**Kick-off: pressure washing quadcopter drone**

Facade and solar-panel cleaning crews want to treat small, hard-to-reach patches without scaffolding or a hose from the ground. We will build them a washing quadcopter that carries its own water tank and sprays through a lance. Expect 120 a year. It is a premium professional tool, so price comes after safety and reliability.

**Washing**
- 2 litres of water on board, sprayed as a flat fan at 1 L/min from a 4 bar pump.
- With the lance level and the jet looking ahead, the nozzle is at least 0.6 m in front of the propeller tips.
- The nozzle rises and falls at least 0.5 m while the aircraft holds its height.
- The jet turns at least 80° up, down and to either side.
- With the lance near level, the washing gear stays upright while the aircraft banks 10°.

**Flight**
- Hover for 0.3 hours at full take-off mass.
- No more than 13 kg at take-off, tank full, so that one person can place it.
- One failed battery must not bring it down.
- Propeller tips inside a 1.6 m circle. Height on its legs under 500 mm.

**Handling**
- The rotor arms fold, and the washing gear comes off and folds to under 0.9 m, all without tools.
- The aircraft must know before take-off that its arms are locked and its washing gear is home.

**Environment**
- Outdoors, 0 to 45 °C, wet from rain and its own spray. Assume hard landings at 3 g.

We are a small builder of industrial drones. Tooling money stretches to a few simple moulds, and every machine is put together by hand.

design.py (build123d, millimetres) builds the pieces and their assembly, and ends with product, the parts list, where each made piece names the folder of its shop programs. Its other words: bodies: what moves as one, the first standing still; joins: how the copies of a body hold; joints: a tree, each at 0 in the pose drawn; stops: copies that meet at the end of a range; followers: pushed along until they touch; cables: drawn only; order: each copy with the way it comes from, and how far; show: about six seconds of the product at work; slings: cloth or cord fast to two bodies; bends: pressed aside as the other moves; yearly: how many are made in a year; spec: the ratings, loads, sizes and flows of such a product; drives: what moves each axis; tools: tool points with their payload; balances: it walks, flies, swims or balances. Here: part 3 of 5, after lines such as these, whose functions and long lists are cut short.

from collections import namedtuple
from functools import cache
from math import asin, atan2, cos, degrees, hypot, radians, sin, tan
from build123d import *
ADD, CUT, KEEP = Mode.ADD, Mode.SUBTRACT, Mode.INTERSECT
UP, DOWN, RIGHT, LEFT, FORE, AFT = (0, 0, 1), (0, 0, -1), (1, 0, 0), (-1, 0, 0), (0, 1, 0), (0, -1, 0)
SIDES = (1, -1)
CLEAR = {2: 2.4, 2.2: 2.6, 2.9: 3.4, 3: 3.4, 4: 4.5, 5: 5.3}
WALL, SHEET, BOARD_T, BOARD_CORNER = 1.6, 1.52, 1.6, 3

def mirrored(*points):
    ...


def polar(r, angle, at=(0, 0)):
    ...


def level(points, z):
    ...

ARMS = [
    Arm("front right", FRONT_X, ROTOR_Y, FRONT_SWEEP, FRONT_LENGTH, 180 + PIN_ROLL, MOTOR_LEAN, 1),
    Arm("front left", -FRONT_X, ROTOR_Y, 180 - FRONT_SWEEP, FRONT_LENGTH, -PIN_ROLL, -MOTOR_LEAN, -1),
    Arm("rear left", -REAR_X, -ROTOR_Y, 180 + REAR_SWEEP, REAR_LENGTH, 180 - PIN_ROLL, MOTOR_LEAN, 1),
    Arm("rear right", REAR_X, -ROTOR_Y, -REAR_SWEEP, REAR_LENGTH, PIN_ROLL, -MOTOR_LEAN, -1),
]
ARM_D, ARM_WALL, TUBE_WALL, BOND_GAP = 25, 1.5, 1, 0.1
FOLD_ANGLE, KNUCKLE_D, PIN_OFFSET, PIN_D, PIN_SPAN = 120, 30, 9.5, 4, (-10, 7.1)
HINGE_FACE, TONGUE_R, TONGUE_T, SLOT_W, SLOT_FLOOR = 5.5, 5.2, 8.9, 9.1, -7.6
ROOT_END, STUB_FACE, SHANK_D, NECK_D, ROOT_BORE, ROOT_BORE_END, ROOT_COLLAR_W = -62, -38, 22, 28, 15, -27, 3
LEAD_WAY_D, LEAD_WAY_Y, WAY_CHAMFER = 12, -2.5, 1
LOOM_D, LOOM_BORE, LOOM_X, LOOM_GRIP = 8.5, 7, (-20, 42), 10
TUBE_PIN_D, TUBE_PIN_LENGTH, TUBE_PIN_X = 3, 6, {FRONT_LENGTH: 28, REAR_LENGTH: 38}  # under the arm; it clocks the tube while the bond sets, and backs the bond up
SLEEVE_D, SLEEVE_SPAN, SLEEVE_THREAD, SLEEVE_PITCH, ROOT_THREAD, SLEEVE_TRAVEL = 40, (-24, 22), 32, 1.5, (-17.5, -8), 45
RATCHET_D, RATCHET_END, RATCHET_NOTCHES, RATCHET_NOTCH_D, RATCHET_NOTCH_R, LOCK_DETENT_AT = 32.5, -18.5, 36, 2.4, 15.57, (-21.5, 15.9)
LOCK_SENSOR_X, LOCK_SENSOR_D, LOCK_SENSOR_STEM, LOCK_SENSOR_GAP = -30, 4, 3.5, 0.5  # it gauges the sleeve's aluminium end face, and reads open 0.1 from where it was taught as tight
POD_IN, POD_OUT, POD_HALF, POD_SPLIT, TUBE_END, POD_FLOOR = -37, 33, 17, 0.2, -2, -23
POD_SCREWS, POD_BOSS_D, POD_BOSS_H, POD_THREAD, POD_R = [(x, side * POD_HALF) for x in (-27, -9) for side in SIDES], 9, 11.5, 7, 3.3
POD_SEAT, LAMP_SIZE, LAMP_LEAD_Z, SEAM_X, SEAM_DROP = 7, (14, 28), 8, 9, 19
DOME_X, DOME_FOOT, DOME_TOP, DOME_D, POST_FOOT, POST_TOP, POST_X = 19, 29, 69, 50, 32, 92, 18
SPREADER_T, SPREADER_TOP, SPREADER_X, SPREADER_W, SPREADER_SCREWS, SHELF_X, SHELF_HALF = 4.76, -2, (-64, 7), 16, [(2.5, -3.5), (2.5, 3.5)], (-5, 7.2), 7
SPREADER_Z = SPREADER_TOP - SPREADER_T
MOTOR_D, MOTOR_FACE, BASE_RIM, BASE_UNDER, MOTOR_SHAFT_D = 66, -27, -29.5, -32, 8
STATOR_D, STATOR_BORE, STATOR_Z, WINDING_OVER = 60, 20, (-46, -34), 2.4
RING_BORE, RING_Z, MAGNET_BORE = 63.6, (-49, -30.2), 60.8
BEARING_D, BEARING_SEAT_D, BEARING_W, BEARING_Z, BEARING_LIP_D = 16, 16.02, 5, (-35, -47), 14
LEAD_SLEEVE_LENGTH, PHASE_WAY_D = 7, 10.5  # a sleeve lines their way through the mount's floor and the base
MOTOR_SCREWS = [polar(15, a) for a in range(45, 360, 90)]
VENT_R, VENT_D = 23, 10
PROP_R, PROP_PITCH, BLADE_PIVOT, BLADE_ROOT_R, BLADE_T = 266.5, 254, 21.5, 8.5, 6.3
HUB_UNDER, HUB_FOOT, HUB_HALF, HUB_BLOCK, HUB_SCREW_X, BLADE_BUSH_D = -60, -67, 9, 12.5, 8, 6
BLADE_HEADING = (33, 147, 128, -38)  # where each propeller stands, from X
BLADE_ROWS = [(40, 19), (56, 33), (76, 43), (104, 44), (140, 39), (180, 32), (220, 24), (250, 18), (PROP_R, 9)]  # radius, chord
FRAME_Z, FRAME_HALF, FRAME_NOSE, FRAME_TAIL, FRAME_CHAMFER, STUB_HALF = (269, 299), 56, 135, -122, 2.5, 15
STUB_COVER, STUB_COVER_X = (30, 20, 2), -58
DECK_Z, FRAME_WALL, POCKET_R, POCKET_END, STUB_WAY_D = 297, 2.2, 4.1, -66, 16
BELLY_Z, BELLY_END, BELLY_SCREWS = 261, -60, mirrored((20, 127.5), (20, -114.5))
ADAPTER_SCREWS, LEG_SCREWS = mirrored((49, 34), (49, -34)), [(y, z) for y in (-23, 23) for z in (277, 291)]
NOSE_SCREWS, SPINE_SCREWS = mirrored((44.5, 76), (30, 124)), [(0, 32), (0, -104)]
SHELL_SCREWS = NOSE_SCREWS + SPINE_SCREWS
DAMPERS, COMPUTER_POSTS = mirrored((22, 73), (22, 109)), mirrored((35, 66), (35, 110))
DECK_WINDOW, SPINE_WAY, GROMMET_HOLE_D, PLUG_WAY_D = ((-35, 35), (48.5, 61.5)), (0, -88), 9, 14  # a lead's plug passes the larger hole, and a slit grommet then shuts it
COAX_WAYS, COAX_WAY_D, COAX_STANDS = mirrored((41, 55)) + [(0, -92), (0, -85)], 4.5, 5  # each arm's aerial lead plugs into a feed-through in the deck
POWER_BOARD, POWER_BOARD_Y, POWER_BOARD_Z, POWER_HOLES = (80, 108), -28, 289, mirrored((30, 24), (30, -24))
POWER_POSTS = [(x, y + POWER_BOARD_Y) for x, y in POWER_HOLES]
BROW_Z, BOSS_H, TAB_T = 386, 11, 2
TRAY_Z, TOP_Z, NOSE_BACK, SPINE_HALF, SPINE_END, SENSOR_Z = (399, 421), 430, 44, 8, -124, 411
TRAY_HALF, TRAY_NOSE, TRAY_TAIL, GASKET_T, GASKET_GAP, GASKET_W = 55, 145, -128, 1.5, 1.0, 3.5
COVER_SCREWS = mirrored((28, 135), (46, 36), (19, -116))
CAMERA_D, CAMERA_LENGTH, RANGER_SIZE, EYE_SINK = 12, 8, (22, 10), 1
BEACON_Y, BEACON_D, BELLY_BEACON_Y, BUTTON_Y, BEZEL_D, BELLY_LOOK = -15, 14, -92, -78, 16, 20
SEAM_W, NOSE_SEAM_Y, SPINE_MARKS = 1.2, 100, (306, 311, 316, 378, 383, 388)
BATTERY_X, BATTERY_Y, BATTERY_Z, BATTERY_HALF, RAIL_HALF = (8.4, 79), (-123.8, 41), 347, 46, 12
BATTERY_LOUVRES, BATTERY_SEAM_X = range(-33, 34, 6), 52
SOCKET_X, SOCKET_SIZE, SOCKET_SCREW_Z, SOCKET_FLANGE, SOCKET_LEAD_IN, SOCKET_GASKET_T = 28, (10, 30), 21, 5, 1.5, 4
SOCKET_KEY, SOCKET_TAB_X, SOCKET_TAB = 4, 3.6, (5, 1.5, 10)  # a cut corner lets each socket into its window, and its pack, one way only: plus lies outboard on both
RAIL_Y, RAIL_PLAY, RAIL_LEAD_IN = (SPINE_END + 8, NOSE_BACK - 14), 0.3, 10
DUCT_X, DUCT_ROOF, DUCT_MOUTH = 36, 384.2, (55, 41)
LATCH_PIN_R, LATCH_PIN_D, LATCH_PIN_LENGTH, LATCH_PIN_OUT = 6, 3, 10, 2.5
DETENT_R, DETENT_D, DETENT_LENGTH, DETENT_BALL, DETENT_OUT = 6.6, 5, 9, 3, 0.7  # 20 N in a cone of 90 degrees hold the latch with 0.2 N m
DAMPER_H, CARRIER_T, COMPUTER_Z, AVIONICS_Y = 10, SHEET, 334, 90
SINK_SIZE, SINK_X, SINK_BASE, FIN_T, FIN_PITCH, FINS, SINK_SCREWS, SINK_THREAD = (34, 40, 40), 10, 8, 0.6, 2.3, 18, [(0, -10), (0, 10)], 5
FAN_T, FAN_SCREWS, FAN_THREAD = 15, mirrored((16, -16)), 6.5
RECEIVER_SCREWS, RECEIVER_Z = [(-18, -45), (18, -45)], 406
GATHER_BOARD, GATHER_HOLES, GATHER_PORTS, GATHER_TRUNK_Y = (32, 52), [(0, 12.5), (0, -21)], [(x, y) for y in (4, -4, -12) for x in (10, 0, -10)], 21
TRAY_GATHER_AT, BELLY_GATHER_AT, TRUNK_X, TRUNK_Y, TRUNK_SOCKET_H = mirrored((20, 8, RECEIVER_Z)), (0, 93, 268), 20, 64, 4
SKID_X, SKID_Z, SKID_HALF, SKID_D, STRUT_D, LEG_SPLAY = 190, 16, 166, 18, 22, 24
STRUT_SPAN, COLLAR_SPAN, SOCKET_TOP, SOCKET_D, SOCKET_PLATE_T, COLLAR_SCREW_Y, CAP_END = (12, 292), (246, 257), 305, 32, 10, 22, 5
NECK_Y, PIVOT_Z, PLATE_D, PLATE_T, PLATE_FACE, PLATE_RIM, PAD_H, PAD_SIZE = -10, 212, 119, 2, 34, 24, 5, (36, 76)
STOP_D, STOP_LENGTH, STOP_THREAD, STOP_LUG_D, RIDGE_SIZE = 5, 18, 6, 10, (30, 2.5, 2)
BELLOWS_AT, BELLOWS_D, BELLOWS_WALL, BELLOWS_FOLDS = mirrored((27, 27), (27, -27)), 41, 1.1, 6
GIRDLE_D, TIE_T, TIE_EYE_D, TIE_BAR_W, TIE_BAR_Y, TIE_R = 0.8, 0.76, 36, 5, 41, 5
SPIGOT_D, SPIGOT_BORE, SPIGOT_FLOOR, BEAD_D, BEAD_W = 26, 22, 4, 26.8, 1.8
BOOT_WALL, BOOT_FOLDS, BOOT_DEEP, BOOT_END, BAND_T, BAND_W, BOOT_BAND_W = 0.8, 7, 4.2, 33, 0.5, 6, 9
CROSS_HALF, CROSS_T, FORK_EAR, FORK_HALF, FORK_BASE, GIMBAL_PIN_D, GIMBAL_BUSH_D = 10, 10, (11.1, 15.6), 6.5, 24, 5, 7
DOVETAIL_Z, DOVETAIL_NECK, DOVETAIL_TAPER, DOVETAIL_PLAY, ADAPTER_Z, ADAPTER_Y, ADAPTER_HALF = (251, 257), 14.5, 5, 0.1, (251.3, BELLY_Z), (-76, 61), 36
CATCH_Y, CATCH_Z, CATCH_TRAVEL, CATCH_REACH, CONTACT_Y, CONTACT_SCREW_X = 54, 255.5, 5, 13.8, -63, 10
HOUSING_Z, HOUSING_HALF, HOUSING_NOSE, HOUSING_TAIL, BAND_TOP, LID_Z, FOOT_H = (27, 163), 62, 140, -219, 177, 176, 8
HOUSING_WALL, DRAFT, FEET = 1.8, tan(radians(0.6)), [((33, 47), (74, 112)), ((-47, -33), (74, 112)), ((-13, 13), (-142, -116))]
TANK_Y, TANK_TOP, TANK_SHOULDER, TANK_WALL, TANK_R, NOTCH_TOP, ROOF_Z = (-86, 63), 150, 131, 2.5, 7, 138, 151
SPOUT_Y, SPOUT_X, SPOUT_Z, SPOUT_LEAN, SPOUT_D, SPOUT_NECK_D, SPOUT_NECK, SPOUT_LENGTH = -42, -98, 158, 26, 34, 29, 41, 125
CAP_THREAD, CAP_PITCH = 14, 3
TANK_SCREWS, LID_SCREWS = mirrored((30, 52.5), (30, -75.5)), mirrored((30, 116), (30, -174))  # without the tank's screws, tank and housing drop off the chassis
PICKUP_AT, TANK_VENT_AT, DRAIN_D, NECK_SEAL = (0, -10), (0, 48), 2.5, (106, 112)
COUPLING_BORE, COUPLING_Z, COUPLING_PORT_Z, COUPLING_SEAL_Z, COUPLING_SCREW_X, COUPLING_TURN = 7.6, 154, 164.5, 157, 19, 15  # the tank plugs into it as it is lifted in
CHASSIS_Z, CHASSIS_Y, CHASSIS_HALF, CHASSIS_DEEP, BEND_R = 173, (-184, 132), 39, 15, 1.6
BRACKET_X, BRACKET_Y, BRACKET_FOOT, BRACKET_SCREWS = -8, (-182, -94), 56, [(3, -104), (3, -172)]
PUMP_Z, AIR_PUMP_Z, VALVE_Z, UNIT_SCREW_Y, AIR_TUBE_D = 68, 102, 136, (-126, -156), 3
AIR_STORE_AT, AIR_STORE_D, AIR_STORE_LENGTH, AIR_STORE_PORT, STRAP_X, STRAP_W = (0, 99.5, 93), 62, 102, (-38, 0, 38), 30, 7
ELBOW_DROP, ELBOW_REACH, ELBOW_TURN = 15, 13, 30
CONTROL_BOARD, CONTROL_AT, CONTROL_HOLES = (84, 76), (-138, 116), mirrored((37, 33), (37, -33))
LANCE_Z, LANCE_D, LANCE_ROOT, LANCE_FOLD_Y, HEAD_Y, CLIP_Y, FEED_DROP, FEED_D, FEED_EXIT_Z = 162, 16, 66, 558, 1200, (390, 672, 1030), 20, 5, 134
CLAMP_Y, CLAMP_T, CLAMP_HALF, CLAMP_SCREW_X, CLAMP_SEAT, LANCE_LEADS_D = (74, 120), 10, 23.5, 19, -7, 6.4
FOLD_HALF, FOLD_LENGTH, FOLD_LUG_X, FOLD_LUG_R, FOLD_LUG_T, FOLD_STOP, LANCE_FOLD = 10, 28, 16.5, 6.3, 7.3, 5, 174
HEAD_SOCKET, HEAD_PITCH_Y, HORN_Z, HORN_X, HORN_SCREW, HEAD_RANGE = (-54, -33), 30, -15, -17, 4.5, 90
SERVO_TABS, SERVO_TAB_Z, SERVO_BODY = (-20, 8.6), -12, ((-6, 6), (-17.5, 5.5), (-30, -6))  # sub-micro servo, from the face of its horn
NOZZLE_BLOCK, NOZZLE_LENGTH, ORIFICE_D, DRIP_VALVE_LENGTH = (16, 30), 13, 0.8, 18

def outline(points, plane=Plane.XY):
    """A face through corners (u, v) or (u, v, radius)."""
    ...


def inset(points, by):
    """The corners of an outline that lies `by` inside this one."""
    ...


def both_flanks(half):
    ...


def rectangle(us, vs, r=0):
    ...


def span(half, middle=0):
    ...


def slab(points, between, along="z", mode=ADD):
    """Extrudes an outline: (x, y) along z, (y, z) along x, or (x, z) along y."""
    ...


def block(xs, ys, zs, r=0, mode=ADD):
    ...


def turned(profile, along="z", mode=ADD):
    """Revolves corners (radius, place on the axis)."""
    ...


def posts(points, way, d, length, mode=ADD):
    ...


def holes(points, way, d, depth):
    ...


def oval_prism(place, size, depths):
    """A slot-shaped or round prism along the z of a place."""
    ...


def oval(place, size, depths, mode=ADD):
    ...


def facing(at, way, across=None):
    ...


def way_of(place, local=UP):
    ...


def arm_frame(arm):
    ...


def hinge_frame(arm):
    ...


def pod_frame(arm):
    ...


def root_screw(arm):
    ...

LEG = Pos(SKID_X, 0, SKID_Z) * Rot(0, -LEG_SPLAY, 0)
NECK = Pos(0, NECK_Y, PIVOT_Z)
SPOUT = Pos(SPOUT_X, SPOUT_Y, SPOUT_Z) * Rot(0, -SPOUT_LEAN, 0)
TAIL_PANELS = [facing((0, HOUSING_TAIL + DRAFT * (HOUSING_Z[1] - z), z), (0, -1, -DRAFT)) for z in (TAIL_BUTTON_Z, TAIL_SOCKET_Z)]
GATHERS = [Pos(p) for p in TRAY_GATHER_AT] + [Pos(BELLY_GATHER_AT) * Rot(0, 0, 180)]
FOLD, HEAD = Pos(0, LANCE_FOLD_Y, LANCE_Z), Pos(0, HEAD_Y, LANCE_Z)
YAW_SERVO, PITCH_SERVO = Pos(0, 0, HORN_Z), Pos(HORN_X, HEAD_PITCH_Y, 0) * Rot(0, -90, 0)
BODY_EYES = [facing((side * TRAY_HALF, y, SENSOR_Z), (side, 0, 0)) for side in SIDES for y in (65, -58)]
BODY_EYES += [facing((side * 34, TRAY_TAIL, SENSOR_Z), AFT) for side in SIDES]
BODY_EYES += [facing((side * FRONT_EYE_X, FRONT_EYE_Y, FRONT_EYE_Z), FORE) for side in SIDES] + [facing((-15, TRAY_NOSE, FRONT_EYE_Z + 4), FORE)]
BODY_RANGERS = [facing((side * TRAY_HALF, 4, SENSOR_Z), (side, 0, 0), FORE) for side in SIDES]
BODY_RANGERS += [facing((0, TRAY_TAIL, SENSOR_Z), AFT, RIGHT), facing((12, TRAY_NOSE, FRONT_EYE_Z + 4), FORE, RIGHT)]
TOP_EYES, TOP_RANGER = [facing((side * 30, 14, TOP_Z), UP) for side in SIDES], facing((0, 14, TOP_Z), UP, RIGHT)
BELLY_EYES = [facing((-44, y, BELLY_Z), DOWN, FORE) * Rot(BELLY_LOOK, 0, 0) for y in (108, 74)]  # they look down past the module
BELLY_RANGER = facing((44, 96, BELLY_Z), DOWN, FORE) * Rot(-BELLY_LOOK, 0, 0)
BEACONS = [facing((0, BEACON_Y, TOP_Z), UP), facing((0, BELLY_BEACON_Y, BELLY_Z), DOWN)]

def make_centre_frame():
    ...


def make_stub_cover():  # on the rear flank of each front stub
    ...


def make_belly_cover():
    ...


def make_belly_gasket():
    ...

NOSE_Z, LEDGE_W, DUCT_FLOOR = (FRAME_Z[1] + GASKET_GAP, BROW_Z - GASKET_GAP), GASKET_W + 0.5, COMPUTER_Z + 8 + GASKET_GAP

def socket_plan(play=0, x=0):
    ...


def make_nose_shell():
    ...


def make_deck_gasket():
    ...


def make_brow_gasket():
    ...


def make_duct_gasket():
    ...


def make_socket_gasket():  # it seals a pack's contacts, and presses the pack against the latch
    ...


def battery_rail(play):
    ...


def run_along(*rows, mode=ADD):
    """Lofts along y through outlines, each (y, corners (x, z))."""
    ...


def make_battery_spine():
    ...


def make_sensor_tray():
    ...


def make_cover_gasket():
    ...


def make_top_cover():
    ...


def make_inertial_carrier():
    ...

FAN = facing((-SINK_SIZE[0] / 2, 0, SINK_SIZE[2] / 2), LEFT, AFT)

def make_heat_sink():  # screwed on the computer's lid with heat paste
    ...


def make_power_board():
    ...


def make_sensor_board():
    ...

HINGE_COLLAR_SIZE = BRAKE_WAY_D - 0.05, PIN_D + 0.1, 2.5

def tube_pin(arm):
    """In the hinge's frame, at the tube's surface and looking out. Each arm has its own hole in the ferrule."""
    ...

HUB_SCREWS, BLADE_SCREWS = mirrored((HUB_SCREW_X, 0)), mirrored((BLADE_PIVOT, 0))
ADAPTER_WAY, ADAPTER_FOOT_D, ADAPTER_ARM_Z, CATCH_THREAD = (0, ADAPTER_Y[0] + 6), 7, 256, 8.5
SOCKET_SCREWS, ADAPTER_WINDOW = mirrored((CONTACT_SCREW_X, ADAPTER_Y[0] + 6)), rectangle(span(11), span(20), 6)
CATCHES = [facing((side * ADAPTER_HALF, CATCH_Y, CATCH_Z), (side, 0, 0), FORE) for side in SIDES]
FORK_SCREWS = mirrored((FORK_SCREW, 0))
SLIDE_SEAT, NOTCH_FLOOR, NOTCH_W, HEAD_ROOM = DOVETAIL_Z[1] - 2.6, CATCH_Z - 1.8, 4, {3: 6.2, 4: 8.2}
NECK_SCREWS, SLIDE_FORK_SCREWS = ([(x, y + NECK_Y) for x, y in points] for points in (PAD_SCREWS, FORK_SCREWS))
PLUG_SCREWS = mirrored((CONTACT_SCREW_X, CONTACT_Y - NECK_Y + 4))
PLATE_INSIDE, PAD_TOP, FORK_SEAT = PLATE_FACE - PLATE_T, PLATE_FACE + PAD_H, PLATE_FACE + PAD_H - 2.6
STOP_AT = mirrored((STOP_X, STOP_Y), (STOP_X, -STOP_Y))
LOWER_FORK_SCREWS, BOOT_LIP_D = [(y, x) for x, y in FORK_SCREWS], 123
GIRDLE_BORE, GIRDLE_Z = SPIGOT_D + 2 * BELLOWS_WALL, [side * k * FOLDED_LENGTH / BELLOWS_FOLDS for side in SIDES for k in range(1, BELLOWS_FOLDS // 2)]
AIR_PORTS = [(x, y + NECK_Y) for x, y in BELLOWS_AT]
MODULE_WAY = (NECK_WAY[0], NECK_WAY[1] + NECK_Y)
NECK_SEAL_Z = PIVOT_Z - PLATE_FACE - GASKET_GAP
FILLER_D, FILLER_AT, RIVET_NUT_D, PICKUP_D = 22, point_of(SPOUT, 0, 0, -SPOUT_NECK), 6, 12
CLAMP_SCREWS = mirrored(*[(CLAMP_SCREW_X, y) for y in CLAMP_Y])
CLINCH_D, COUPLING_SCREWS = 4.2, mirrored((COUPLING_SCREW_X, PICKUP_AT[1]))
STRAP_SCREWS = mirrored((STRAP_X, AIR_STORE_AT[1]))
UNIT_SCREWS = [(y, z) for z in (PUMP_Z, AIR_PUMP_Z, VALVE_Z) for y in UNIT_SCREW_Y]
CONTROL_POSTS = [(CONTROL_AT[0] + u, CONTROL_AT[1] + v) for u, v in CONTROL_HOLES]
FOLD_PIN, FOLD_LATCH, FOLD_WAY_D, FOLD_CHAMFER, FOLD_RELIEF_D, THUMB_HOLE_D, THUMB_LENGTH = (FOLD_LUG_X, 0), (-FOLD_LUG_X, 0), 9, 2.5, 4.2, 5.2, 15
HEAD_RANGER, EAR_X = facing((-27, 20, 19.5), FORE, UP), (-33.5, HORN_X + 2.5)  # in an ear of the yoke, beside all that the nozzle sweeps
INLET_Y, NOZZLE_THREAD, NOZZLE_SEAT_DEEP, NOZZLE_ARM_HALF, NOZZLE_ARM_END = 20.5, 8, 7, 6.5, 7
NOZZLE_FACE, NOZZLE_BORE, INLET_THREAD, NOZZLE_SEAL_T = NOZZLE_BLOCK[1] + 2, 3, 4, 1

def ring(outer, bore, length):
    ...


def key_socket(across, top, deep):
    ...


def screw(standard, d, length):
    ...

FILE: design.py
@cache
def lock_sensor():
    """z = 0 lies on the root's neck, and it looks along x."""
    with BuildPart() as part:
        block((-2.5, SLEEVE_SPAN[0] - LOCK_SENSOR_GAP - LOCK_SENSOR_X), span(3), (0, 5.5), 1)
        posts([(0, 0, 0)], DOWN, LOCK_SENSOR_D, LOCK_SENSOR_STEM)
    return part.part


@cache
def coax_coupling():
    """z = 0 is the underside of its flange."""
    r, deck = COAX_WAY_D / 2 + 0.02, DECK_Z - FRAME_Z[1]
    with BuildPart() as part:
        turned([(0, deck - COAX_STANDS), (1.8, deck - COAX_STANDS), (1.8, deck - 0.5), (r, deck), (r, 0), (3, 0), (3, 1), (1.8, 1), (1.8, COAX_STANDS), (0, COAX_STANDS)])
    return part.part


@cache
def o_ring(bore, cord):
    with BuildPart() as part:
        Torus((bore + cord) / 2, cord / 2)
    return part.part


@cache
def dowel(d, length):
    with BuildPart() as part:
        turned([(0, 0), (d / 2 - 0.4, 0), (d / 2, 0.4), (d / 2, length - 0.4), (d / 2 - 0.4, length), (0, length)])
    return part.part


@cache
def insert(d, length):
    with BuildPart() as part:
        turned(rectangle((d / 2, d / 2 + 0.5), (-length, 0)))
    return part.part


@cache
def hex_part(across, bore, length):
    with BuildPart() as part:
        slab([polar(across / 2 / cos(radians(30)), a) for a in range(0, 360, 60)], (0, length))
        holes([(0, 0, 0)], UP, bore, length)
    return part.part


@cache
def stop_post():
    with BuildPart() as part:
        turned([(0, -5), (1.5, -5), (1.5, 0), (STOP_D / 2, 0), (STOP_D / 2, STOP_LENGTH), (0, STOP_LENGTH)])
        key_socket(2.5, STOP_LENGTH, 3)
    return part.part


@cache
def clinch_nut():
    with BuildPart() as part:
        turned([(1.5, -0.9), (CLINCH_D / 2, -0.9), (CLINCH_D / 2, 0), (3.15, 0), (3.15, 1.5), (1.5, 1.5)])
    return part.part


@cache
def rivet_nut():
    with BuildPart() as part:
        turned([(0, -11), (RIVET_NUT_D / 2, -11), (RIVET_NUT_D / 2, 0), (4.5, 0), (4.5, 1), (2, 1), (2, -10), (0, -10)])
    return part.part


@cache
def stator():
    low, high = STATOR_Z
    with BuildPart() as part:
        turned(rectangle((STATOR_BORE / 2, STATOR_D / 2), STATOR_Z))
        turned(rectangle((18, 28), (low - WINDING_OVER, high + WINDING_OVER), 1.5))
        holes([(*polar(STATOR_D / 2 - 0.3, a), low) for a in range(0, 360, 15)], UP, 2.4, high - low)
    return part.part


@cache
def magnet_ring():
    yoke, magnets = RING_BORE / 2, MAGNET_BORE / 2
    with BuildPart() as part:
        turned([(MOTOR_D / 2, RING_Z[0]), (MOTOR_D / 2, RING_Z[1]), (yoke, RING_Z[1]), (yoke, STATOR_Z[1] + 1), (magnets, STATOR_Z[1] + 1), (magnets, STATOR_Z[0] - 1), (yoke, STATOR_Z[0] - 1), (yoke, RING_Z[0])])
    return part.part


def aerofoil(r, chord, hand):
    """A cambered section at radius r, set at the propeller's pitch, with its leading edge near the root's top face."""
    angle, thick = min(atan2(PROP_PITCH, 6.2832 * r), radians(8 + (r - 40) * 0.55)), max(0.085 * chord, 1.1) + max(0, 60 - r) * 0.14
    drop = 0.5 + max(0, 60 - r) * 0.06 + max(0, r - 104) * 0.03

    def at(u, side):
        rise = 0.16 * chord * u * (1 - u) + side * thick * 1.3 * u ** 0.5 * (1 - u)
        return r - BLADE_PIVOT, hand * (0.42 * chord * cos(angle) - u * chord * cos(angle) - rise * sin(angle)), -drop - u * chord * sin(angle) + rise * cos(angle)
    return Wire([Edge.make_spline([at(u, side) for u in (0, 0.06, 0.25, 0.6, 1)]) for side in SIDES])


@cache
def blade(hand):
    """Along x from its pivot; the root's top face is z = 0."""
    with BuildPart() as part:
        add(Solid.make_loft([aerofoil(r, chord, hand) for r, chord in BLADE_ROWS]))
        slab(both_flanks([(-BLADE_ROOT_R, BLADE_ROOT_R, BLADE_ROOT_R), (13, BLADE_ROOT_R), (24, 5, 2)]), (-BLADE_T, 0))
        holes([(0, 0, 0)], DOWN, BLADE_BUSH_D + 0.1, BLADE_T)
    return part.part


@cache
def battery():
    """The right pack, from the height of its rail; the left one lies upside down."""
    (inner, outer), half = BATTERY_X, BATTERY_HALF
    case, back = rectangle(BATTERY_Y, span(half), 3), rectangle((BATTERY_Y[0] + 10, BATTERY_Y[1] - 20), span(half - 6), 3)
    rows = [(inner, case), (BATTERY_SEAM_X - SEAM_W / 2, case), (BATTERY_SEAM_X, inset(case, SEAM_W / 2)), (BATTERY_SEAM_X + SEAM_W / 2, case), (outer - 11, case), (outer, back)]
    with BuildPart() as part:
        loft([outline(points, Plane.YZ.offset(x)) for x, points in rows], ruled=True)
        run_along(*[(y, battery_rail(play)) for y, play in ((BATTERY_Y[0] + 6, RAIL_PLAY), (BATTERY_Y[1] - 6, RAIL_PLAY), (BATTERY_Y[1], RAIL_PLAY + 1))], mode=CUT)
        slab(socket_plan(0.6, SOCKET_X), (BATTERY_Y[1] - 9, BATTERY_Y[1]), "y", CUT)
        add([oval_prism(facing((outer - 5.5, BATTERY_Y[1] - 10, z), (20, 11, 0), (-11, 20, 0)), (18, 2.6), span(2)) for z in BATTERY_LOUVRES], mode=CUT)
        add([oval_prism(facing((outer - 19, BATTERY_Y[1], z), FORE, RIGHT), (11, 2.6), span(2)) for z in BATTERY_LOUVRES], mode=CUT)
    return part.part


@cache
def battery_socket():
    """From the inner face of the nose's back wall."""
    tip, (wide, deep, high) = BATTERY_Y[1] - 8 - NOSE_BACK - WALL, SOCKET_TAB
    with BuildPart() as part:
        slab(rectangle(span(7), span(SOCKET_SCREW_Z + 4), 2), (0, SOCKET_FLANGE), "y")
        run_along((tip, socket_plan(-SOCKET_LEAD_IN)), (tip + 2 * SOCKET_LEAD_IN, socket_plan()), (0, socket_plan()))
        for x in span(SOCKET_TAB_X):
            block(span(wide / 2, x), (SOCKET_FLANGE, SOCKET_FLANGE + deep), span(high / 2))
        holes([(0, 0, z) for z in span(SOCKET_SCREW_Z)], FORE, 3, SOCKET_FLANGE)
    return part.part


@cache
def detent_body():
    """z = 0 is its mouth."""
    with BuildPart() as part:
        turned([(0, -DETENT_LENGTH), (DETENT_D / 2 - 0.4, -DETENT_LENGTH), (DETENT_D / 2, 0.4 - DETENT_LENGTH), (DETENT_D / 2, 0), (0, 0)])
        holes([(0, 0, 0)], DOWN, DETENT_BALL + 0.06, DETENT_BALL + 0.2)
    return part.part


@cache
def detent_ball():
    with BuildPart() as part:
        with Locations((0, 0, DETENT_OUT - DETENT_BALL / 2)):
            Sphere(DETENT_BALL / 2)
    return part.part


@cache
def camera():
    with BuildPart() as part:
        turned([(0, -EYE_SINK - CAMERA_LENGTH), (CAMERA_D / 2, -EYE_SINK - CAMERA_LENGTH), (CAMERA_D / 2, -EYE_SINK), (4.5, -EYE_SINK), (3, -EYE_SINK - 1.2), (0, -EYE_SINK - 0.6)])
    return part.part


@cache
def ranger():
    with BuildPart() as part:
        oval(Pos(), RANGER_SIZE, (-EYE_SINK - CAMERA_LENGTH, -EYE_SINK))
        holes(mirrored((5.5, 0, -EYE_SINK)), DOWN, 7.5, 1.2)
    return part.part


@cache
def beacon():
    with BuildPart() as part:
        turned([(0, -EYE_SINK - CAMERA_LENGTH), (BEACON_D / 2, -EYE_SINK - CAMERA_LENGTH), (BEACON_D / 2, 7, 6), (0, 7)])
    return part.part


@cache
def case(xs, ys, zs, r=1.0, bores=(), d=3):
    """A plain unit with upright through holes."""
    with BuildPart() as part:
        block(xs, ys, zs, r)
        if bores:
            holes(level(bores, zs[0]), UP, d, zs[1] - zs[0])
    return part.part


@cache
def computer():
    with BuildPart() as part:
        block(span(39), (62, 114), (0, BOARD_T), 3)
        block(span(DUCT_MOUTH[0] / 2 + GASKET_W), span(DUCT_MOUTH[1] / 2 + GASKET_W, AVIONICS_Y), (BOARD_T, 8), 2)
        holes(level(COMPUTER_POSTS, 0), UP, 3.2, BOARD_T)
        holes([(x + SINK_X, y + AVIONICS_Y, 8) for x, y in SINK_SCREWS], DOWN, CLEAR[3], 8)
        for x, zs in ((TRUNK_X, (-TRUNK_SOCKET_H, BOARD_T + TRUNK_SOCKET_H)), (-TRUNK_X, (0, BOARD_T + TRUNK_SOCKET_H))):
            block(span(10, x), span(1.5, TRUNK_Y), zs)
    return part.part


@cache
def receiver():
    with BuildPart() as part:
        block(span(23), span(17, RECEIVER_SCREWS[0][1]), (0, BOARD_T), 2)
        block(span(13), span(13, RECEIVER_SCREWS[0][1]), (BOARD_T, 6), 1)
        holes(level(RECEIVER_SCREWS, 0), UP, CLEAR[2.2], BOARD_T)
    return part.part


@cache
def fan():
    with BuildPart() as part:
        block(span(20), span(20), (0, FAN_T), 3)
        turned(rectangle((9, 19), (0, FAN_T)), mode=CUT)
        with PolarLocations(14, 5):
            with Locations(Pos(0, 0, FAN_T / 2) * Rot(35, 0, 0)):
                Box(10.6, 8, 1)
        holes(level(FAN_SCREWS, 0), UP, CLEAR[3], FAN_T)
    return part.part


@cache
def panel_fitting(flange_d, high, sunk):
    """A button or socket with an M12 x 1 barrel; z = 0 is the panel's face."""
    with BuildPart() as part:
        turned([(0, -14), (6, -14), (6, 0), (flange_d / 2, 0), (flange_d / 2, high - 0.6), (flange_d / 2 - 1, high), (4.8, high), (4.8, high - 1), (4.2, high - 1), (4.2, high - sunk), (0, high - sunk)])
    return part.part


@cache
def lamp():
    with BuildPart() as part:
        slab(rectangle(span(LAMP_SIZE[0] / 2), span(LAMP_SIZE[1] / 2), 3), (POD_OUT - 3.5, POD_OUT), "x")
    return part.part


@cache
def helix_antenna():
    with BuildPart() as part:
        turned([(0, 0), (19, 0), (19, 5), (13, 5), (13, 34, 2), (0, 34)])
    return part.part


@cache
def plunger_body():
    """M6 x 0.75 indexing plunger; z = 0 is the face that it seats on."""
    with BuildPart() as part:
        posts([(0, 0, -7)], UP, 6, 7)
        slab([polar(4.6, a) for a in range(0, 360, 60)], (0, 9))
        holes([(0, 0, -7)], UP, 3.05, 16)
    return part.part


@cache
def plunger_pin():
    with BuildPart() as part:
        turned([(0, -CATCH_REACH), (1.1, -CATCH_REACH), (1.5, 0.4 - CATCH_REACH), (1.5, 9), (3, 9), (3, 14), (4.6, 16), (4.6, 19, 1), (0, 19)])
    return part.part


@cache
def contact_block(pins):
    """Half of the blind-mate connector, from the mating face: the plug reaches forward of it and the socket aft."""
    deep, high = (12, DOVETAIL_Z[1] - PIVOT_Z - PLATE_FACE - 0.5) if pins else (-13, 9)
    with BuildPart() as part:
        block(span(13.5), sorted((0, deep)), (0, high), 1)
        holes(mirrored((CONTACT_SCREW_X, 4 if pins else -7, 0)), UP, CLEAR[2], high)
        holes(mirrored((CONTACT_SCREW_X, 4 if pins else -7, 4 if pins else 0)), UP, 4.2, high - 4 if pins else 4)
    return part.part


@cache
def elbow_fitting():
    """M5 push-in elbow, whose port swivels on a hollow screw; z = 0 is its seat."""
    stud, top = PLATE_T + SPIGOT_FLOOR, ELBOW_DROP + 4.5
    with BuildPart() as part:
        posts([(0, 0, -stud)], UP, 5, stud)
        posts([(0, 0, 0)], UP, 7.5, top)
        posts([(0, 0, ELBOW_DROP)], RIGHT, AIR_TUBE_D + 4, ELBOW_REACH)
        holes([(0, 0, -stud)], UP, 2, stud + ELBOW_DROP + 1)
        holes([(0, 0, ELBOW_DROP)], RIGHT, 1.6, ELBOW_REACH)
        holes([(ELBOW_REACH, 0, ELBOW_DROP)], LEFT, AIR_TUBE_D, 9)
        key_socket(2.5, top, 2.5)
    return part.part


@cache
def fan_nozzle():
    """A V-groove across the domed end of the bore spreads the jet."""
    r, dome = NOZZLE_THREAD / 2, NOZZLE_LENGTH - 1.4
    with BuildPart() as part:
        turned([(1.5, -NOZZLE_SEAT_DEEP), (r - 0.7, -NOZZLE_SEAT_DEEP), (r, 0.7 - NOZZLE_SEAT_DEEP), (r, -1.6), (r - 0.7, -1.6), (r - 0.7, 0), (6, 0), (6, 5), (4.5, 6), (3, NOZZLE_LENGTH),
                (0, NOZZLE_LENGTH), (0, dome + 0.65), (0.65, dome + 0.65, 0.6), (0.65, dome - 1), (1.5, dome - 2)])
        block(span(5), span(7), span(20), mode=KEEP)
        slab([(0, dome - 0.4), (1.2, dome + 1.6), (-1.2, dome + 1.6)], span(5), "x", CUT)
    return part.part


@cache
def drip_valve():
    with BuildPart() as part:
        turned([(1.2, -3), (2.5, -3), (2.5, 0), (4.2, 0), (4.2, 7), (3.6, 7), (3.6, 10), (4.5, 10), (4.5, DRIP_VALVE_LENGTH), (FEED_D / 2, DRIP_VALVE_LENGTH), (FEED_D / 2, 9), (1.2, 9)])
    return part.part


@cache
def suction_pipe():
    """Spigot, flange, pipe and strainer; z = 0 is the tank's top."""
    foot, r, seal = HOUSING_Z[0] + TANK_WALL + 1.5 - TANK_TOP, COUPLING_BORE / 2 - 0.1, COUPLING_SEAL_Z - TANK_TOP
    spigot = [(r, 3), (r, seal - 1), (r - 1.1, seal - 1), (r - 1.1, seal + 1), (r, seal + 1), (r, seal + 2.5), (r - 1, seal + 4), (0, seal + 4)]
    with BuildPart() as part:
        turned([(0, foot), (5.5, foot), (5.5, foot + 16), (3, foot + 18), (3, -6), (PICKUP_D / 2, -6), (PICKUP_D / 2, 0), (8, 0), (8, 3), *spigot])
        holes([(0, 0, foot)], UP, 4, -foot)
        holes([(0, 0, 0)], UP, 3.2, seal + 4)
    return part.part


COUPLING_TOP, COUPLING_PORT = CHASSIS_Z - SHEET, Pos(0, 0, COUPLING_PORT_Z) * Rot(0, 0, COUPLING_TURN - 90) * Pos(14, 0, 0)


@cache
def tank_coupling():
    r = COUPLING_BORE / 2
    with BuildPart() as part:
        oval(Pos(), (2 * COUPLING_SCREW_X + 8, 8), (COUPLING_TOP - 3, COUPLING_TOP))
        posts([(0, 0, COUPLING_Z)], UP, 13, COUPLING_TOP - COUPLING_Z)
        posts([COUPLING_PORT.position], way_of(COUPLING_PORT, LEFT), FEED_D + 4, 14)
        turned([(0, COUPLING_Z), (r + 1, COUPLING_Z), (r, COUPLING_Z + 1.5), (r, COUPLING_PORT_Z - 3), (1.6, COUPLING_PORT_Z - 2), (1.6, COUPLING_PORT_Z + 2), (0, COUPLING_PORT_Z + 2)], mode=CUT)
        holes([COUPLING_PORT.position], way_of(COUPLING_PORT, LEFT), 3.1, 14)
        holes([COUPLING_PORT.position], way_of(COUPLING_PORT, LEFT), FEED_D, 9)
        holes(mirrored((COUPLING_SCREW_X, 0, COUPLING_TOP)), DOWN, CLEAR[3], 3)
    return part.part


@cache
def tank_vent():
    with BuildPart() as part:
        turned([(0, -TANK_WALL), (PICKUP_D / 2, -TANK_WALL), (PICKUP_D / 2, 0), (8, 0), (8, 2), (6, 2), (6, 4.5, 1), (0, 4.5)])
    return part.part


@cache
def lance_plug():
    with BuildPart() as part:
        turned([(LANCE_LEADS_D / 2, -1.5), (7.8, -1.5), (7.8, 0), (7.1, 0), (7.1, 6), (LANCE_LEADS_D / 2, 6)])
    return part.part


@cache
def grommet(hole_d, lead_d):
    shank, bore = hole_d / 2 + 0.1, lead_d / 2 + 0.1
    with BuildPart() as part:
        turned([(bore, 1.2), (shank + 1.4, 1.2, 0.8), (shank + 1.4, 0), (shank, 0), (shank, 0.4 - PLATE_T), (shank - 0.4, -PLATE_T), (bore, -PLATE_T)])
    return part.part


@cache
def filler_neck():
    r, spigot = SPOUT_NECK_D / 2, FILLER_D / 2
    with BuildPart() as part:
        turned([(r - 2, 0), (r, 0), (r, 5 - SPOUT_NECK), (r + 1.5, -SPOUT_NECK), (spigot, -SPOUT_NECK), (spigot, -SPOUT_NECK - TANK_WALL), (spigot - 1.5, -SPOUT_NECK - TANK_WALL), (spigot - 1.5, 2 - SPOUT_NECK), (r - 2, 5 - SPOUT_NECK)])
    return part.part


@cache
def filler_cap():
    r = SPOUT_NECK_D / 2
    with BuildPart() as part:
        turned([(0, 2), (r + 2, 2, 1.5), (r + 2, -CAP_THREAD), (r, -CAP_THREAD), (r, 0), (0, 0)])
        holes([(*polar(r + 2.6, a), -12) for a in range(0, 360, 20)], UP, 2.2, 14)
    return part.part


PUMP_PORT_Y, WATER_PORT_TOP, AIR_PORT_TOP = (-116, -132), 16, 9


@cache
def pump(d, length, tube_d, port_top):
    """A diaphragm pump along y, with its foot on x = 0 and two upright tube fittings beside its head."""
    front, head = PUMP_PORT_Y[0] + 5, PUMP_PORT_Y[1] - 5
    with BuildPart() as part:
        slab(rectangle((0, d + 2), span(d / 2), 5), (head, front), "y")
        posts([(d / 2 + 3, head, 0)], AFT, d - 3, length - front + head)
        block((0, 7), (UNIT_SCREW_Y[1] - 5, head), span(6))
        block((d, d + 10), (head, front), span(4))
        posts([(d + 6, y, 4) for y in PUMP_PORT_Y], UP, tube_d + 3, port_top - 4)
        holes([(d + 6, y, port_top) for y in PUMP_PORT_Y], DOWN, tube_d, 9)
        holes([(0, y, 0) for y in UNIT_SCREW_Y], RIGHT, 3, 6)
    return part.part


@cache
def air_receiver():
    """Along x, with an upright tube fitting."""
    r, half, wall = AIR_STORE_D / 2, AIR_STORE_LENGTH / 2, 0.9
    with BuildPart() as part:
        turned([(0, -half), (r, -half, 9), (r, half, 9), (0, half)], "x")
        posts([AIR_STORE_PORT], DOWN, AIR_TUBE_D + 4, 12)
        turned([(0, wall - half), (r - wall, wall - half, 9 - wall), (r - wall, half - wall, 9 - wall), (0, half - wall)], "x", CUT)
        holes([AIR_STORE_PORT], DOWN, AIR_TUBE_D, 12)
    return part.part


VALVE_PORT_Y, VALVE_INLET_Z = (-120, -133, -146, -159), (-6, 9)  # the two inlets, of pump and receiver, share a gallery


@cache
def valve_block():
    with BuildPart() as part:
        block((0, 11), (-168, -112), span(13), 1)
        for y in VALVE_PORT_Y:
            for z in span(6.5):
                block((11, 30), span(5.5, y), span(5.5, z))
        for mouths, way in (([(5.5, y, 16) for y in VALVE_PORT_Y], DOWN), ([(5.5, -110, z) for z in VALVE_INLET_Z], AFT)):
            posts(mouths, way, AIR_TUBE_D + 3.5, 3)
            holes(mouths, way, AIR_TUBE_D, 9)
        holes([(0, y, 0) for y in UNIT_SCREW_Y], RIGHT, 3, 6)
    return part.part


@cache
def servo_case():
    with BuildPart() as part:
        block(*SERVO_BODY, 1)
        block(span(5.5), (SERVO_TABS[0] - 2.4, SERVO_TABS[1] + 2.4), (SERVO_TAB_Z, SERVO_TAB_Z + 2), 1)
        posts([(0, 0, -6)], UP, 10.6, 2.5)
        holes([(0, 0, -3)], DOWN, 4.9, 6)
        holes([(0, y, SERVO_TAB_Z) for y in SERVO_TABS], UP, CLEAR[2.2], 2)
    return part.part


@cache
def servo_horn():
    with BuildPart() as part:
        turned([(0, -9), (2.4, -9), (2.4, -3.4), (6.2, -3.4), (6.2, 0), (0, 0)])
        holes(mirrored((HORN_SCREW, 0, 0)), DOWN, 2, 3.4)
    return part.part


@cache
def thumb_screw():
    with BuildPart() as part:
        turned([(0, -THUMB_LENGTH), (2, -THUMB_LENGTH), (2.5, 0.5 - THUMB_LENGTH), (2.5, 0), (4.5, 0), (4.5, 3), (9, 3), (9, 8, 1), (0, 8)])
        holes([(*polar(9.6, a), 3) for a in range(0, 360, 20)], UP, 2, 5)
    return part.part


# Where the copies stand. A screw's z is the way it comes from.

def at(points, z, way=UP, frame=Pos()):
    return [frame * facing(p, way) for p in level(points, z)]


def each(frames, *places):
    return [frame * place for frame in frames for place in places]


def gasket_on(z):
    """The foam is drawn as it is cut, and so reaches into both faces."""
    return Pos(0, 0, z + (GASKET_GAP - GASKET_T) / 2)


HERE, HALF_TURN, FLIP, ALONG = Pos(), Rot(0, 0, 180), Rot(0, 180, 0), Rot(0, 90, 0)
HINGES, PODS = [hinge_frame(arm) for arm in ARMS], [pod_frame(arm) for arm in ARMS]
ROTORS = [pod * Rot(0, 0, heading - arm.heading) for pod, arm, heading in zip(PODS, ARMS, BLADE_HEADING)]
BLADES = each(ROTORS, *[turn * Pos(BLADE_PIVOT, 0, HUB_UNDER) for turn in (HERE, HALF_TURN)])
FLANKS, LEGS = [HERE, HALF_TURN], [LEG, HALF_TURN * LEG]
LATCH = facing((0, SPINE_END, BATTERY_Z), AFT, RIGHT)
DETENT, LOWER = LATCH * Pos(0, -DETENT_R, 0), NECK * FLIP
GIMBAL_ENDS = [RIGHT, LEFT, FORE, AFT]
LOCK_DETENTS = each(HINGES, facing((*LOCK_DETENT_AT, 0), FORE))
YAW, TILT = HEAD * YAW_SERVO, HEAD * PITCH_SERVO
NOZZLE_ARM = HEAD * Pos(0, HEAD_PITCH_Y, 0)
PANELS = [facing((0, BUTTON_Y, TOP_Z), UP), *TAIL_PANELS]
POWER = Pos(0, POWER_BOARD_Y, POWER_BOARD_Z) * FLIP
CONTROL = facing((BRACKET_X - 8, *CONTROL_AT), LEFT, AFT)
INNER_LANCE, OUTER_LANCE = (LANCE_ROOT, LANCE_FOLD_Y - FOLD_STOP), (LANCE_FOLD_Y + FOLD_STOP, HEAD_Y + HEAD_SOCKET[1] - 5)
CARRIER_Z, SINK_Z = FRAME_Z[1] + DAMPER_H, COMPUTER_Z + 8
SINK = Pos(SINK_X, AVIONICS_Y, SINK_Z)
PLATE_UNDER = HUB_FOOT - SHEET

PLACES = {
    "Centre frame": [HERE], "Belly cover": [HERE], "Nose shell": [HERE], "Battery spine": [HERE], "Sensor tray": [HERE], "Top cover": [HERE],
    "Stub cover": [arm_frame(arm) * facing((STUB_COVER_X, -side * STUB_HALF, -1), (0, -side, 0), RIGHT) for arm, side in zip(ARMS, SIDES)],
    "Cover gasket": [gasket_on(TRAY_Z[1])], "Deck gasket": [gasket_on(FRAME_Z[1])], "Brow gasket": [gasket_on(NOSE_Z[1])], "Belly gasket": [gasket_on(FRAME_Z[0] - GASKET_GAP)],
    "Duct gasket": [Pos(0, AVIONICS_Y, SINK_Z)],
    "Socket gasket": [facing((side * SOCKET_X, NOSE_BACK, BATTERY_Z), AFT, RIGHT) for side in SIDES],
    "Shell screw": at(SHELL_SCREWS, DECK_Z, DOWN),
    "Tray screw": at(NOSE_SCREWS, BROW_Z + TAB_T) + at(SPINE_SCREWS, TRAY_Z[0] + TAB_T),
    "Cover screw": at(COVER_SCREWS, TRAY_Z[1] + GASKET_GAP + 1.8),
    "Belly screw": at(BELLY_SCREWS, BELLY_Z + 4, DOWN),
    "Power board": [POWER],
    "Power board screw": at(POWER_POSTS, POWER_BOARD_Z - BOARD_T, DOWN),
    "Damper": at(DAMPERS, FRAME_Z[1]),
    "Computer post": at(COMPUTER_POSTS, FRAME_Z[1]),
    "Deck screw": at(DAMPERS + COMPUTER_POSTS, DECK_Z, DOWN),
    "Inertial carrier": [Pos(0, 0, CARRIER_Z)],
    "Carrier screw": at(DAMPERS, CARRIER_Z + CARRIER_T),
    "Flight controller": [Pos(0, AVIONICS_Y, CARRIER_Z + CARRIER_T)],
    "Vision computer": [Pos(0, 0, COMPUTER_Z)],
    "Computer screw": at(COMPUTER_POSTS, COMPUTER_Z + BOARD_T),
    "Heat sink": [SINK],
    "Sink screw": at(SINK_SCREWS, COMPUTER_Z - SINK_Z, DOWN, SINK),
    "Fan": [SINK * FAN],
    "Fan screw": at(FAN_SCREWS, FAN_T, frame=SINK * FAN),
    "Sensor board": GATHERS, "Sensor board screw": each(GATHERS, *at(GATHER_HOLES, BOARD_T)),
    "Aerial coupling": at(COAX_WAYS, FRAME_Z[1]),
    "Satellite receiver": [Pos(0, 0, RECEIVER_Z)],
    "Receiver screw": at(RECEIVER_SCREWS, RECEIVER_Z + BOARD_T),

    "Camera": BODY_EYES + TOP_EYES + BELLY_EYES,
    "Range sensor": BODY_RANGERS + [TOP_RANGER, BELLY_RANGER, HEAD * HEAD_RANGER],
    "Beacon": BEACONS,
    "Power button": PANELS[:2], "Service socket": PANELS[2:],
    "Panel nut": [panel * Pos(0, 0, -wall) * FLIP for panel, wall in zip(PANELS, (WALL + 0.2, HOUSING_WALL, HOUSING_WALL))],
    "Battery": [Pos(0, 0, BATTERY_Z), Pos(0, 0, BATTERY_Z) * FLIP],
    "Battery socket": [Pos(0, 0, BATTERY_Z) * turn * Pos(SOCKET_X, NOSE_BACK + WALL, 0) for turn in (HERE, FLIP)],
    "Socket screw": [facing((side * SOCKET_X, NOSE_BACK, z), AFT) for side in SIDES for z in span(SOCKET_SCREW_Z, BATTERY_Z)],
    "Battery latch": [LATCH],
    "Latch screw": [LATCH], "Latch pin": [LATCH * Pos(0, LATCH_PIN_R, LATCH_PIN_OUT - LATCH_PIN_LENGTH)], "Detent body": [DETENT, *LOCK_DETENTS], "Detent ball": [DETENT, *LOCK_DETENTS],
    "Insert M4": [LATCH] + each(LEGS, *at([(0, y) for y in span(COLLAR_SCREW_Y)], COLLAR_SPAN[1], DOWN)),

    "Arm root": HINGES, "Arm ferrule": HINGES,
    "Root screw": [facing(root_screw(arm), DOWN) for arm in ARMS],
    "Lock sensor": each(HINGES, facing((LOCK_SENSOR_X, -NECK_D / 2, 0), AFT, RIGHT)), "Arm seal": each(HINGES, Pos(ROOT_END, 0, 0)),
    **{name: each(HINGES, facing((x, LEAD_WAY_Y, 0), RIGHT)) for name, x in (("Hinge loom", LOOM_X[0]), ("Loom grip", LOOM_X[0]), ("Loom bush", HINGE_FACE))},
    "Hinge pin": each(HINGES, Pos(0, PIN_OFFSET, PIN_SPAN[0])), "Hinge brake": each(HINGES, Pos(0, PIN_OFFSET, -TONGUE_T / 2)),
    "Hinge collar": each(HINGES, Pos(0, PIN_OFFSET, PIN_SPAN[1] - HINGE_COLLAR_SIZE[2])),
    "Tube pin": [hinge_frame(arm) * tube_pin(arm) * Pos(0, 0, -0.1 - TUBE_PIN_LENGTH) for arm in ARMS],
    "Front arm tube": PODS[:2], "Rear arm tube": PODS[2:],
    "Front lock sleeve": each(HINGES[:2], ALONG), "Rear lock sleeve": each(HINGES[2:], ALONG),
    "Motor mount": PODS, "Front antenna cover": PODS[:2], "Rear antenna cover": PODS[2:], "Arm lamp": PODS,
    "Link antenna": PODS[:2],
    "Satellite antenna": each(PODS[2:], Pos(DOME_X, 0, DOME_FOOT)), "Antenna dome": each(PODS[2:], Pos(DOME_X, 0, DOME_FOOT)),
    "Pod screw": each(PODS, *at(POD_SCREWS, POD_SEAT)),
    "Heat spreader": each(PODS, Pos(0, 0, SPREADER_Z)),
    "Motor controller": each(PODS, Pos(0, 0, SPREADER_TOP)),
    "Spreader screw": each(PODS, *at(SPREADER_SCREWS, SPREADER_TOP)),
    "Motor base": PODS, "Motor stator": PODS,
    "Motor screw, thread lock": each(PODS, *at(MOTOR_SCREWS, POD_FLOOR)),
    "Bearing outer ring": each(PODS, *[Pos(0, 0, z) for z in BEARING_Z]), "Bearing inner ring": each(PODS, *[Pos(0, 0, z) for z in BEARING_Z]),
    "Bearing spacer": each(PODS, Pos(0, 0, BEARING_Z[1] + BEARING_W)), "Shaft spacer": each(PODS, Pos(0, 0, BEARING_Z[1] + BEARING_W)),
    "Lead sleeve": each(PODS, Pos(VENT_R, 0, POD_FLOOR - LEAD_SLEEVE_LENGTH)),
    "Magnet ring": ROTORS, "Motor bell": ROTORS, "Motor shaft": ROTORS, "Propeller hub": ROTORS,
    "Shaft washer": each(PODS, Pos(0, 0, BEARING_Z[0] + BEARING_W)),
    "Shaft screw, thread lock": each(PODS, Pos(0, 0, BEARING_Z[0] + BEARING_W + 0.8)),
    "Hub plate": each(ROTORS, Pos(0, 0, PLATE_UNDER)),
    "Hub screw, thread lock": each(ROTORS, *at(HUB_SCREWS, PLATE_UNDER, DOWN)),
    "Blade screw, thread lock": each(ROTORS, *at(BLADE_SCREWS, PLATE_UNDER, DOWN)),
    "Blade bush": each(BLADES, Pos(0, 0, HUB_FOOT - HUB_UNDER)),
    "Blade wave washer": each(BLADES, Pos(0, 0, -BLADE_T - 0.6)),
    "Anticlockwise blade": BLADES[0:2] + BLADES[4:6], "Clockwise blade": BLADES[2:4] + BLADES[6:8],

    "Leg socket": FLANKS,
    "Leg socket screw": each(FLANKS, *[facing((FRAME_HALF + SOCKET_PLATE_T, y, z), RIGHT) for y, z in LEG_SCREWS]),
    "Leg collar": each(LEGS, Pos(0, 0, COLLAR_SPAN[0])),
    "Collar screw": each(LEGS, *at([(0, y) for y in span(COLLAR_SCREW_Y)], COLLAR_SPAN[0] + 4, DOWN)),
    "Leg strut": each(LEGS, Pos(0, 0, STRUT_SPAN[0])), "Skid tee": LEGS,
    "Skid tube": each(FLANKS, facing((SKID_X, CAP_END - SKID_HALF, SKID_Z), FORE)),
    "Skid cap": each(FLANKS, *[facing((SKID_X, side * SKID_HALF, SKID_Z), (0, -side, 0), UP) for side in SIDES]),

    "Belly adapter": [HERE],
    "Adapter screw": at(ADAPTER_SCREWS, ADAPTER_ARM_Z, DOWN),
    "Catch body": CATCHES, "Catch pin": CATCHES,
    "Accessory socket": [Pos(0, CONTACT_Y, DOVETAIL_Z[1] + 3 * DOVETAIL_PLAY - 9)],
    "Accessory socket screw": at(SOCKET_SCREWS, DOVETAIL_Z[1] + 3 * DOVETAIL_PLAY - 5, DOWN),
    "Module plug": [Pos(0, CONTACT_Y, PIVOT_Z + PLATE_FACE)],
    "Plug screw": at(PLUG_SCREWS, PLATE_FACE + 4, frame=NECK),
    "Slide plate": [HERE],
    "Slide screw": at(NECK_SCREWS, SLIDE_SEAT),
    "Upper gimbal plate": [NECK], "Lower gimbal plate": [LOWER], "Gimbal cross": [NECK], "Neck boot": [NECK],
    "Gimbal fork": [NECK, LOWER * Rot(0, 0, 90)],
    "Upper fork screw": at(FORK_SCREWS, SLIDE_SEAT - PIVOT_Z, frame=NECK),
    "Lower fork screw": at(LOWER_FORK_SCREWS, FORK_SEAT, frame=LOWER),
    "Gimbal bush": [NECK * facing(Vector(way) * FORK_EAR[0], -Vector(way)) for way in GIMBAL_ENDS],
    "Gimbal pin": [NECK * facing(Vector(way) * CROSS_HALF, way) for way in GIMBAL_ENDS],
    "Stop post": each([NECK, LOWER], *at(STOP_AT, PLATE_RIM, DOWN)),
    "Air bellows": at(BELLOWS_AT, 0, frame=NECK),
    "Bellows girdle": [NECK * Pos(x, y, z) for z in GIRDLE_Z for x, y in BELLOWS_AT],
    "Bellows tie": [NECK * Pos(0, 0, -TIE_T / 2)],
    "Bellows cap": at(BELLOWS_AT, PLATE_INSIDE, DOWN, NECK) + at(BELLOWS_AT, -PLATE_INSIDE, UP, NECK),
    "Cap screw, thread sealant": at(BELLOWS_AT, PLATE_FACE, frame=NECK),
    "Bellows clamp": at(BELLOWS_AT, PLATE_RIM + BEAD_W, frame=NECK) + at(BELLOWS_AT, -PLATE_RIM - BEAD_W, DOWN, NECK),
    "Boot clamp": [frame * Pos(0, 0, BOOT_END - BOOT_BAND_W) for frame in (NECK, LOWER)],
    "Air elbow": [facing(p, DOWN, (*polar(1, -90 - ELBOW_TURN * p[0] / abs(p[0])), 0)) for p in level(AIR_PORTS, PIVOT_Z - PLATE_FACE)],
    "Neck screw": at(NECK_SCREWS, PIVOT_Z - PLATE_INSIDE),

    "Chassis": [HERE], "Pump bracket": [HERE], "Housing": [HERE], "Rim band": [HERE], "Housing lid": [HERE], "Tank": [HERE],
    "Clinch nut": at(NECK_SCREWS + LID_SCREWS, CHASSIS_Z - SHEET, DOWN) + at(CLAMP_SCREWS + COUPLING_SCREWS, CHASSIS_Z) + at(BRACKET_SCREWS, CHASSIS_Z - 2 * SHEET, DOWN),
    "Bracket screw, thread lock": at(BRACKET_SCREWS, CHASSIS_Z),
    "Water pump": [Pos(BRACKET_X, 0, PUMP_Z)], "Air pump": [Pos(BRACKET_X, 0, AIR_PUMP_Z)], "Valve block": [Pos(BRACKET_X, 0, VALVE_Z)],
    "Air receiver": [Pos(AIR_STORE_AT)], "Air strap": at(STRAP_SCREWS, AIR_STORE_AT[2]), "Strap screw": at(STRAP_SCREWS, CHASSIS_Z),
    "Unit screw": [facing((BRACKET_X - SHEET, y, z), LEFT) for y, z in UNIT_SCREWS],
    "Board standoff": [facing((BRACKET_X, y, z), LEFT) for y, z in CONTROL_POSTS],
    "Control board": [CONTROL],
    "Control board screw": at(CONTROL_HOLES, BOARD_T, frame=CONTROL),
    "Lid gasket": [gasket_on(LID_Z - GASKET_GAP)],
    "Neck gasket": [Pos(0, NECK_Y, 0) * gasket_on(NECK_SEAL_Z)],
    "Lid screw": at(LID_SCREWS, LID_Z + WALL),
    "Tank rivet nut": at(TANK_SCREWS, TANK_TOP),
    "Tank screw": at(TANK_SCREWS, LID_Z + WALL),
    "Suction pipe": [Pos(*PICKUP_AT, TANK_TOP)], "Tank vent": [Pos(*TANK_VENT_AT, TANK_TOP)],
    "Tank coupling": [Pos(*PICKUP_AT, 0)], "Coupling O-ring": [Pos(*PICKUP_AT, COUPLING_SEAL_Z)], "Coupling screw": at(COUPLING_SCREWS, COUPLING_TOP - 3, DOWN),
    "Grommet": [facing((0, HOUSING_NOSE - 1.1, FEED_EXIT_Z), FORE), facing((*SPINE_WAY, TRAY_Z[0] + TAB_T), UP)],
    "Slit grommet": [facing((*MODULE_WAY, PIVOT_Z + side * PLATE_INSIDE), (0, 0, -side)) for side in SIDES] + [facing((*ADAPTER_WAY, BELLY_Z + WALL), UP)],
    "Filler neck": [SPOUT], "Filler cap": [SPOUT],

    "Lance clamp": [facing((0, y, LANCE_Z), AFT, RIGHT) for y in CLAMP_Y],
    "Clamp screw": at(CLAMP_SCREWS, LANCE_Z + CLAMP_SEAT, DOWN),
    "Inner lance tube": [facing((0, INNER_LANCE[0], LANCE_Z), FORE)], "Outer lance tube": [facing((0, OUTER_LANCE[0], LANCE_Z), FORE)],
    "Inner fold half": [FOLD], "Outer fold half": [FOLD * Rot(180, 0, 0)],
    "Lance plug": [facing((0, LANCE_ROOT, LANCE_Z), FORE)], "Fold bush": [FOLD * facing((0, 0, 0), way) for way in (AFT, FORE)],
    "Fold thumb screw": [FOLD * Pos(*FOLD_LATCH, FOLD_LUG_T)], "Fold screw": [FOLD * Pos(*FOLD_PIN)], "Fold disc springs": [FOLD * Pos(*FOLD_PIN, FOLD_LUG_T)],
    "Tube clip": [facing((0, y, LANCE_Z), AFT, RIGHT) for y in CLIP_Y],
    "Head bracket": [HEAD], "Head yoke": [HEAD], "Nozzle arm": [NOZZLE_ARM],
    "Servo case": [YAW, TILT], "Servo horn": [YAW, TILT * Rot(0, 0, 90)],
    "Servo screw": each([YAW, TILT], *at([(0, y) for y in SERVO_TABS], SERVO_TAB_Z + 2)),
    "Yoke screw": at(mirrored((HORN_SCREW, 0)), 2, frame=YAW),
    "Nozzle arm screw": at([(0, y) for y in span(HORN_SCREW)], 3, frame=TILT),
    "Nozzle seal": [NOZZLE_ARM * facing((0, NOZZLE_FACE, 0), FORE)],
    "Nozzle": [NOZZLE_ARM * facing((0, NOZZLE_FACE + NOZZLE_SEAL_T, 0), FORE, UP)],
    "Anti-drip valve": [NOZZLE_ARM * facing((NOZZLE_ARM_END, INLET_Y, 0), RIGHT)],
}


def tube(d, length):
    return ring(d, d - 2 * TUBE_WALL, length)


def placed(name, piece):
    return [place * piece for place in PLACES[name]]


if __name__ == "__main__":
    assembly = Compound(children=[
        *placed("Centre frame", make_centre_frame()),  # Centre frame
        *placed("Stub cover", make_stub_cover()),  # Stub cover
        *placed("Belly cover", make_belly_cover()),  # Belly cover
        *placed("Nose shell", make_nose_shell()),  # Nose shell
        *placed("Battery spine", make_battery_spine()),  # Battery spine
        *placed("Sensor tray", make_sensor_tray()),  # Sensor tray
        *placed("Tray screw", screw("TAPPING", 2.9, 9.5)),  # Tray screw
        *placed("Top cover", make_top_cover()),  # Top cover
        *placed("Cover gasket", make_cover_gasket()),  # Cover gasket
        *placed("Deck gasket", make_deck_gasket()),  # Deck gasket
        *placed("Brow gasket", make_brow_gasket()),  # Brow gasket
        *placed("Belly gasket", make_belly_gasket()),  # Belly gasket
        *placed("Duct gasket", make_duct_gasket()),  # Duct gasket
        *placed("Socket gasket", make_socket_gasket()),  # Socket gasket
        *placed("Shell screw", screw("TAPPING", 2.9, 9.5)),  # Shell screw
        *placed("Cover screw", screw("TAPPING", 2.9, 9.5)),  # Cover screw
        *placed("Belly screw", screw("ISO7380", 3, 10)),  # Belly screw
        *placed("Power board", make_power_board()),  # Power board
        *placed("Power board screw", screw("ISO7380", 3, 6)),  # Power board screw
        *placed("Damper", ring(8, 3, DAMPER_H)),  # Damper
        *placed("Computer post", hex_part(5.5, 3, COMPUTER_Z - FRAME_Z[1])),  # Computer post
        *placed("Deck screw", screw("ISO7380", 3, 6)),  # Deck screw
        *placed("Inertial carrier", make_inertial_carrier()),  # Inertial carrier
        *placed("Carrier screw", screw("ISO7380", 3, 6)),  # Carrier screw
        *placed("Flight controller", case(span(17), span(21), (0, 16), 3)),  # Flight controller
        *placed("Vision computer", computer()),  # Vision computer
        *placed("Computer screw", screw("ISO7380", 3, 6)),  # Computer screw
        *placed("Heat sink", make_heat_sink()),  # Heat sink
        *placed("Sink screw", screw("ISO7380", 3, 12)),  # Sink screw
        *placed("Fan", fan()),  # Fan
        *placed("Fan screw", screw("ISO7380", 3, 20)),  # Fan screw
        *placed("Satellite receiver", receiver()),  # Satellite receiver
        *placed("Receiver screw", screw("TAPPING", 2.2, 6.5)),  # Receiver screw
        *placed("Sensor board", make_sensor_board()),  # Sensor board
        *placed("Sensor board screw", screw("TAPPING", 2.9, 6.5)),  # Sensor board screw
        *placed("Aerial coupling", coax_coupling()),  # Aerial coupling
        *placed("Camera", camera()),  # Camera
        *placed("Range sensor", ranger()),  # Range sensor
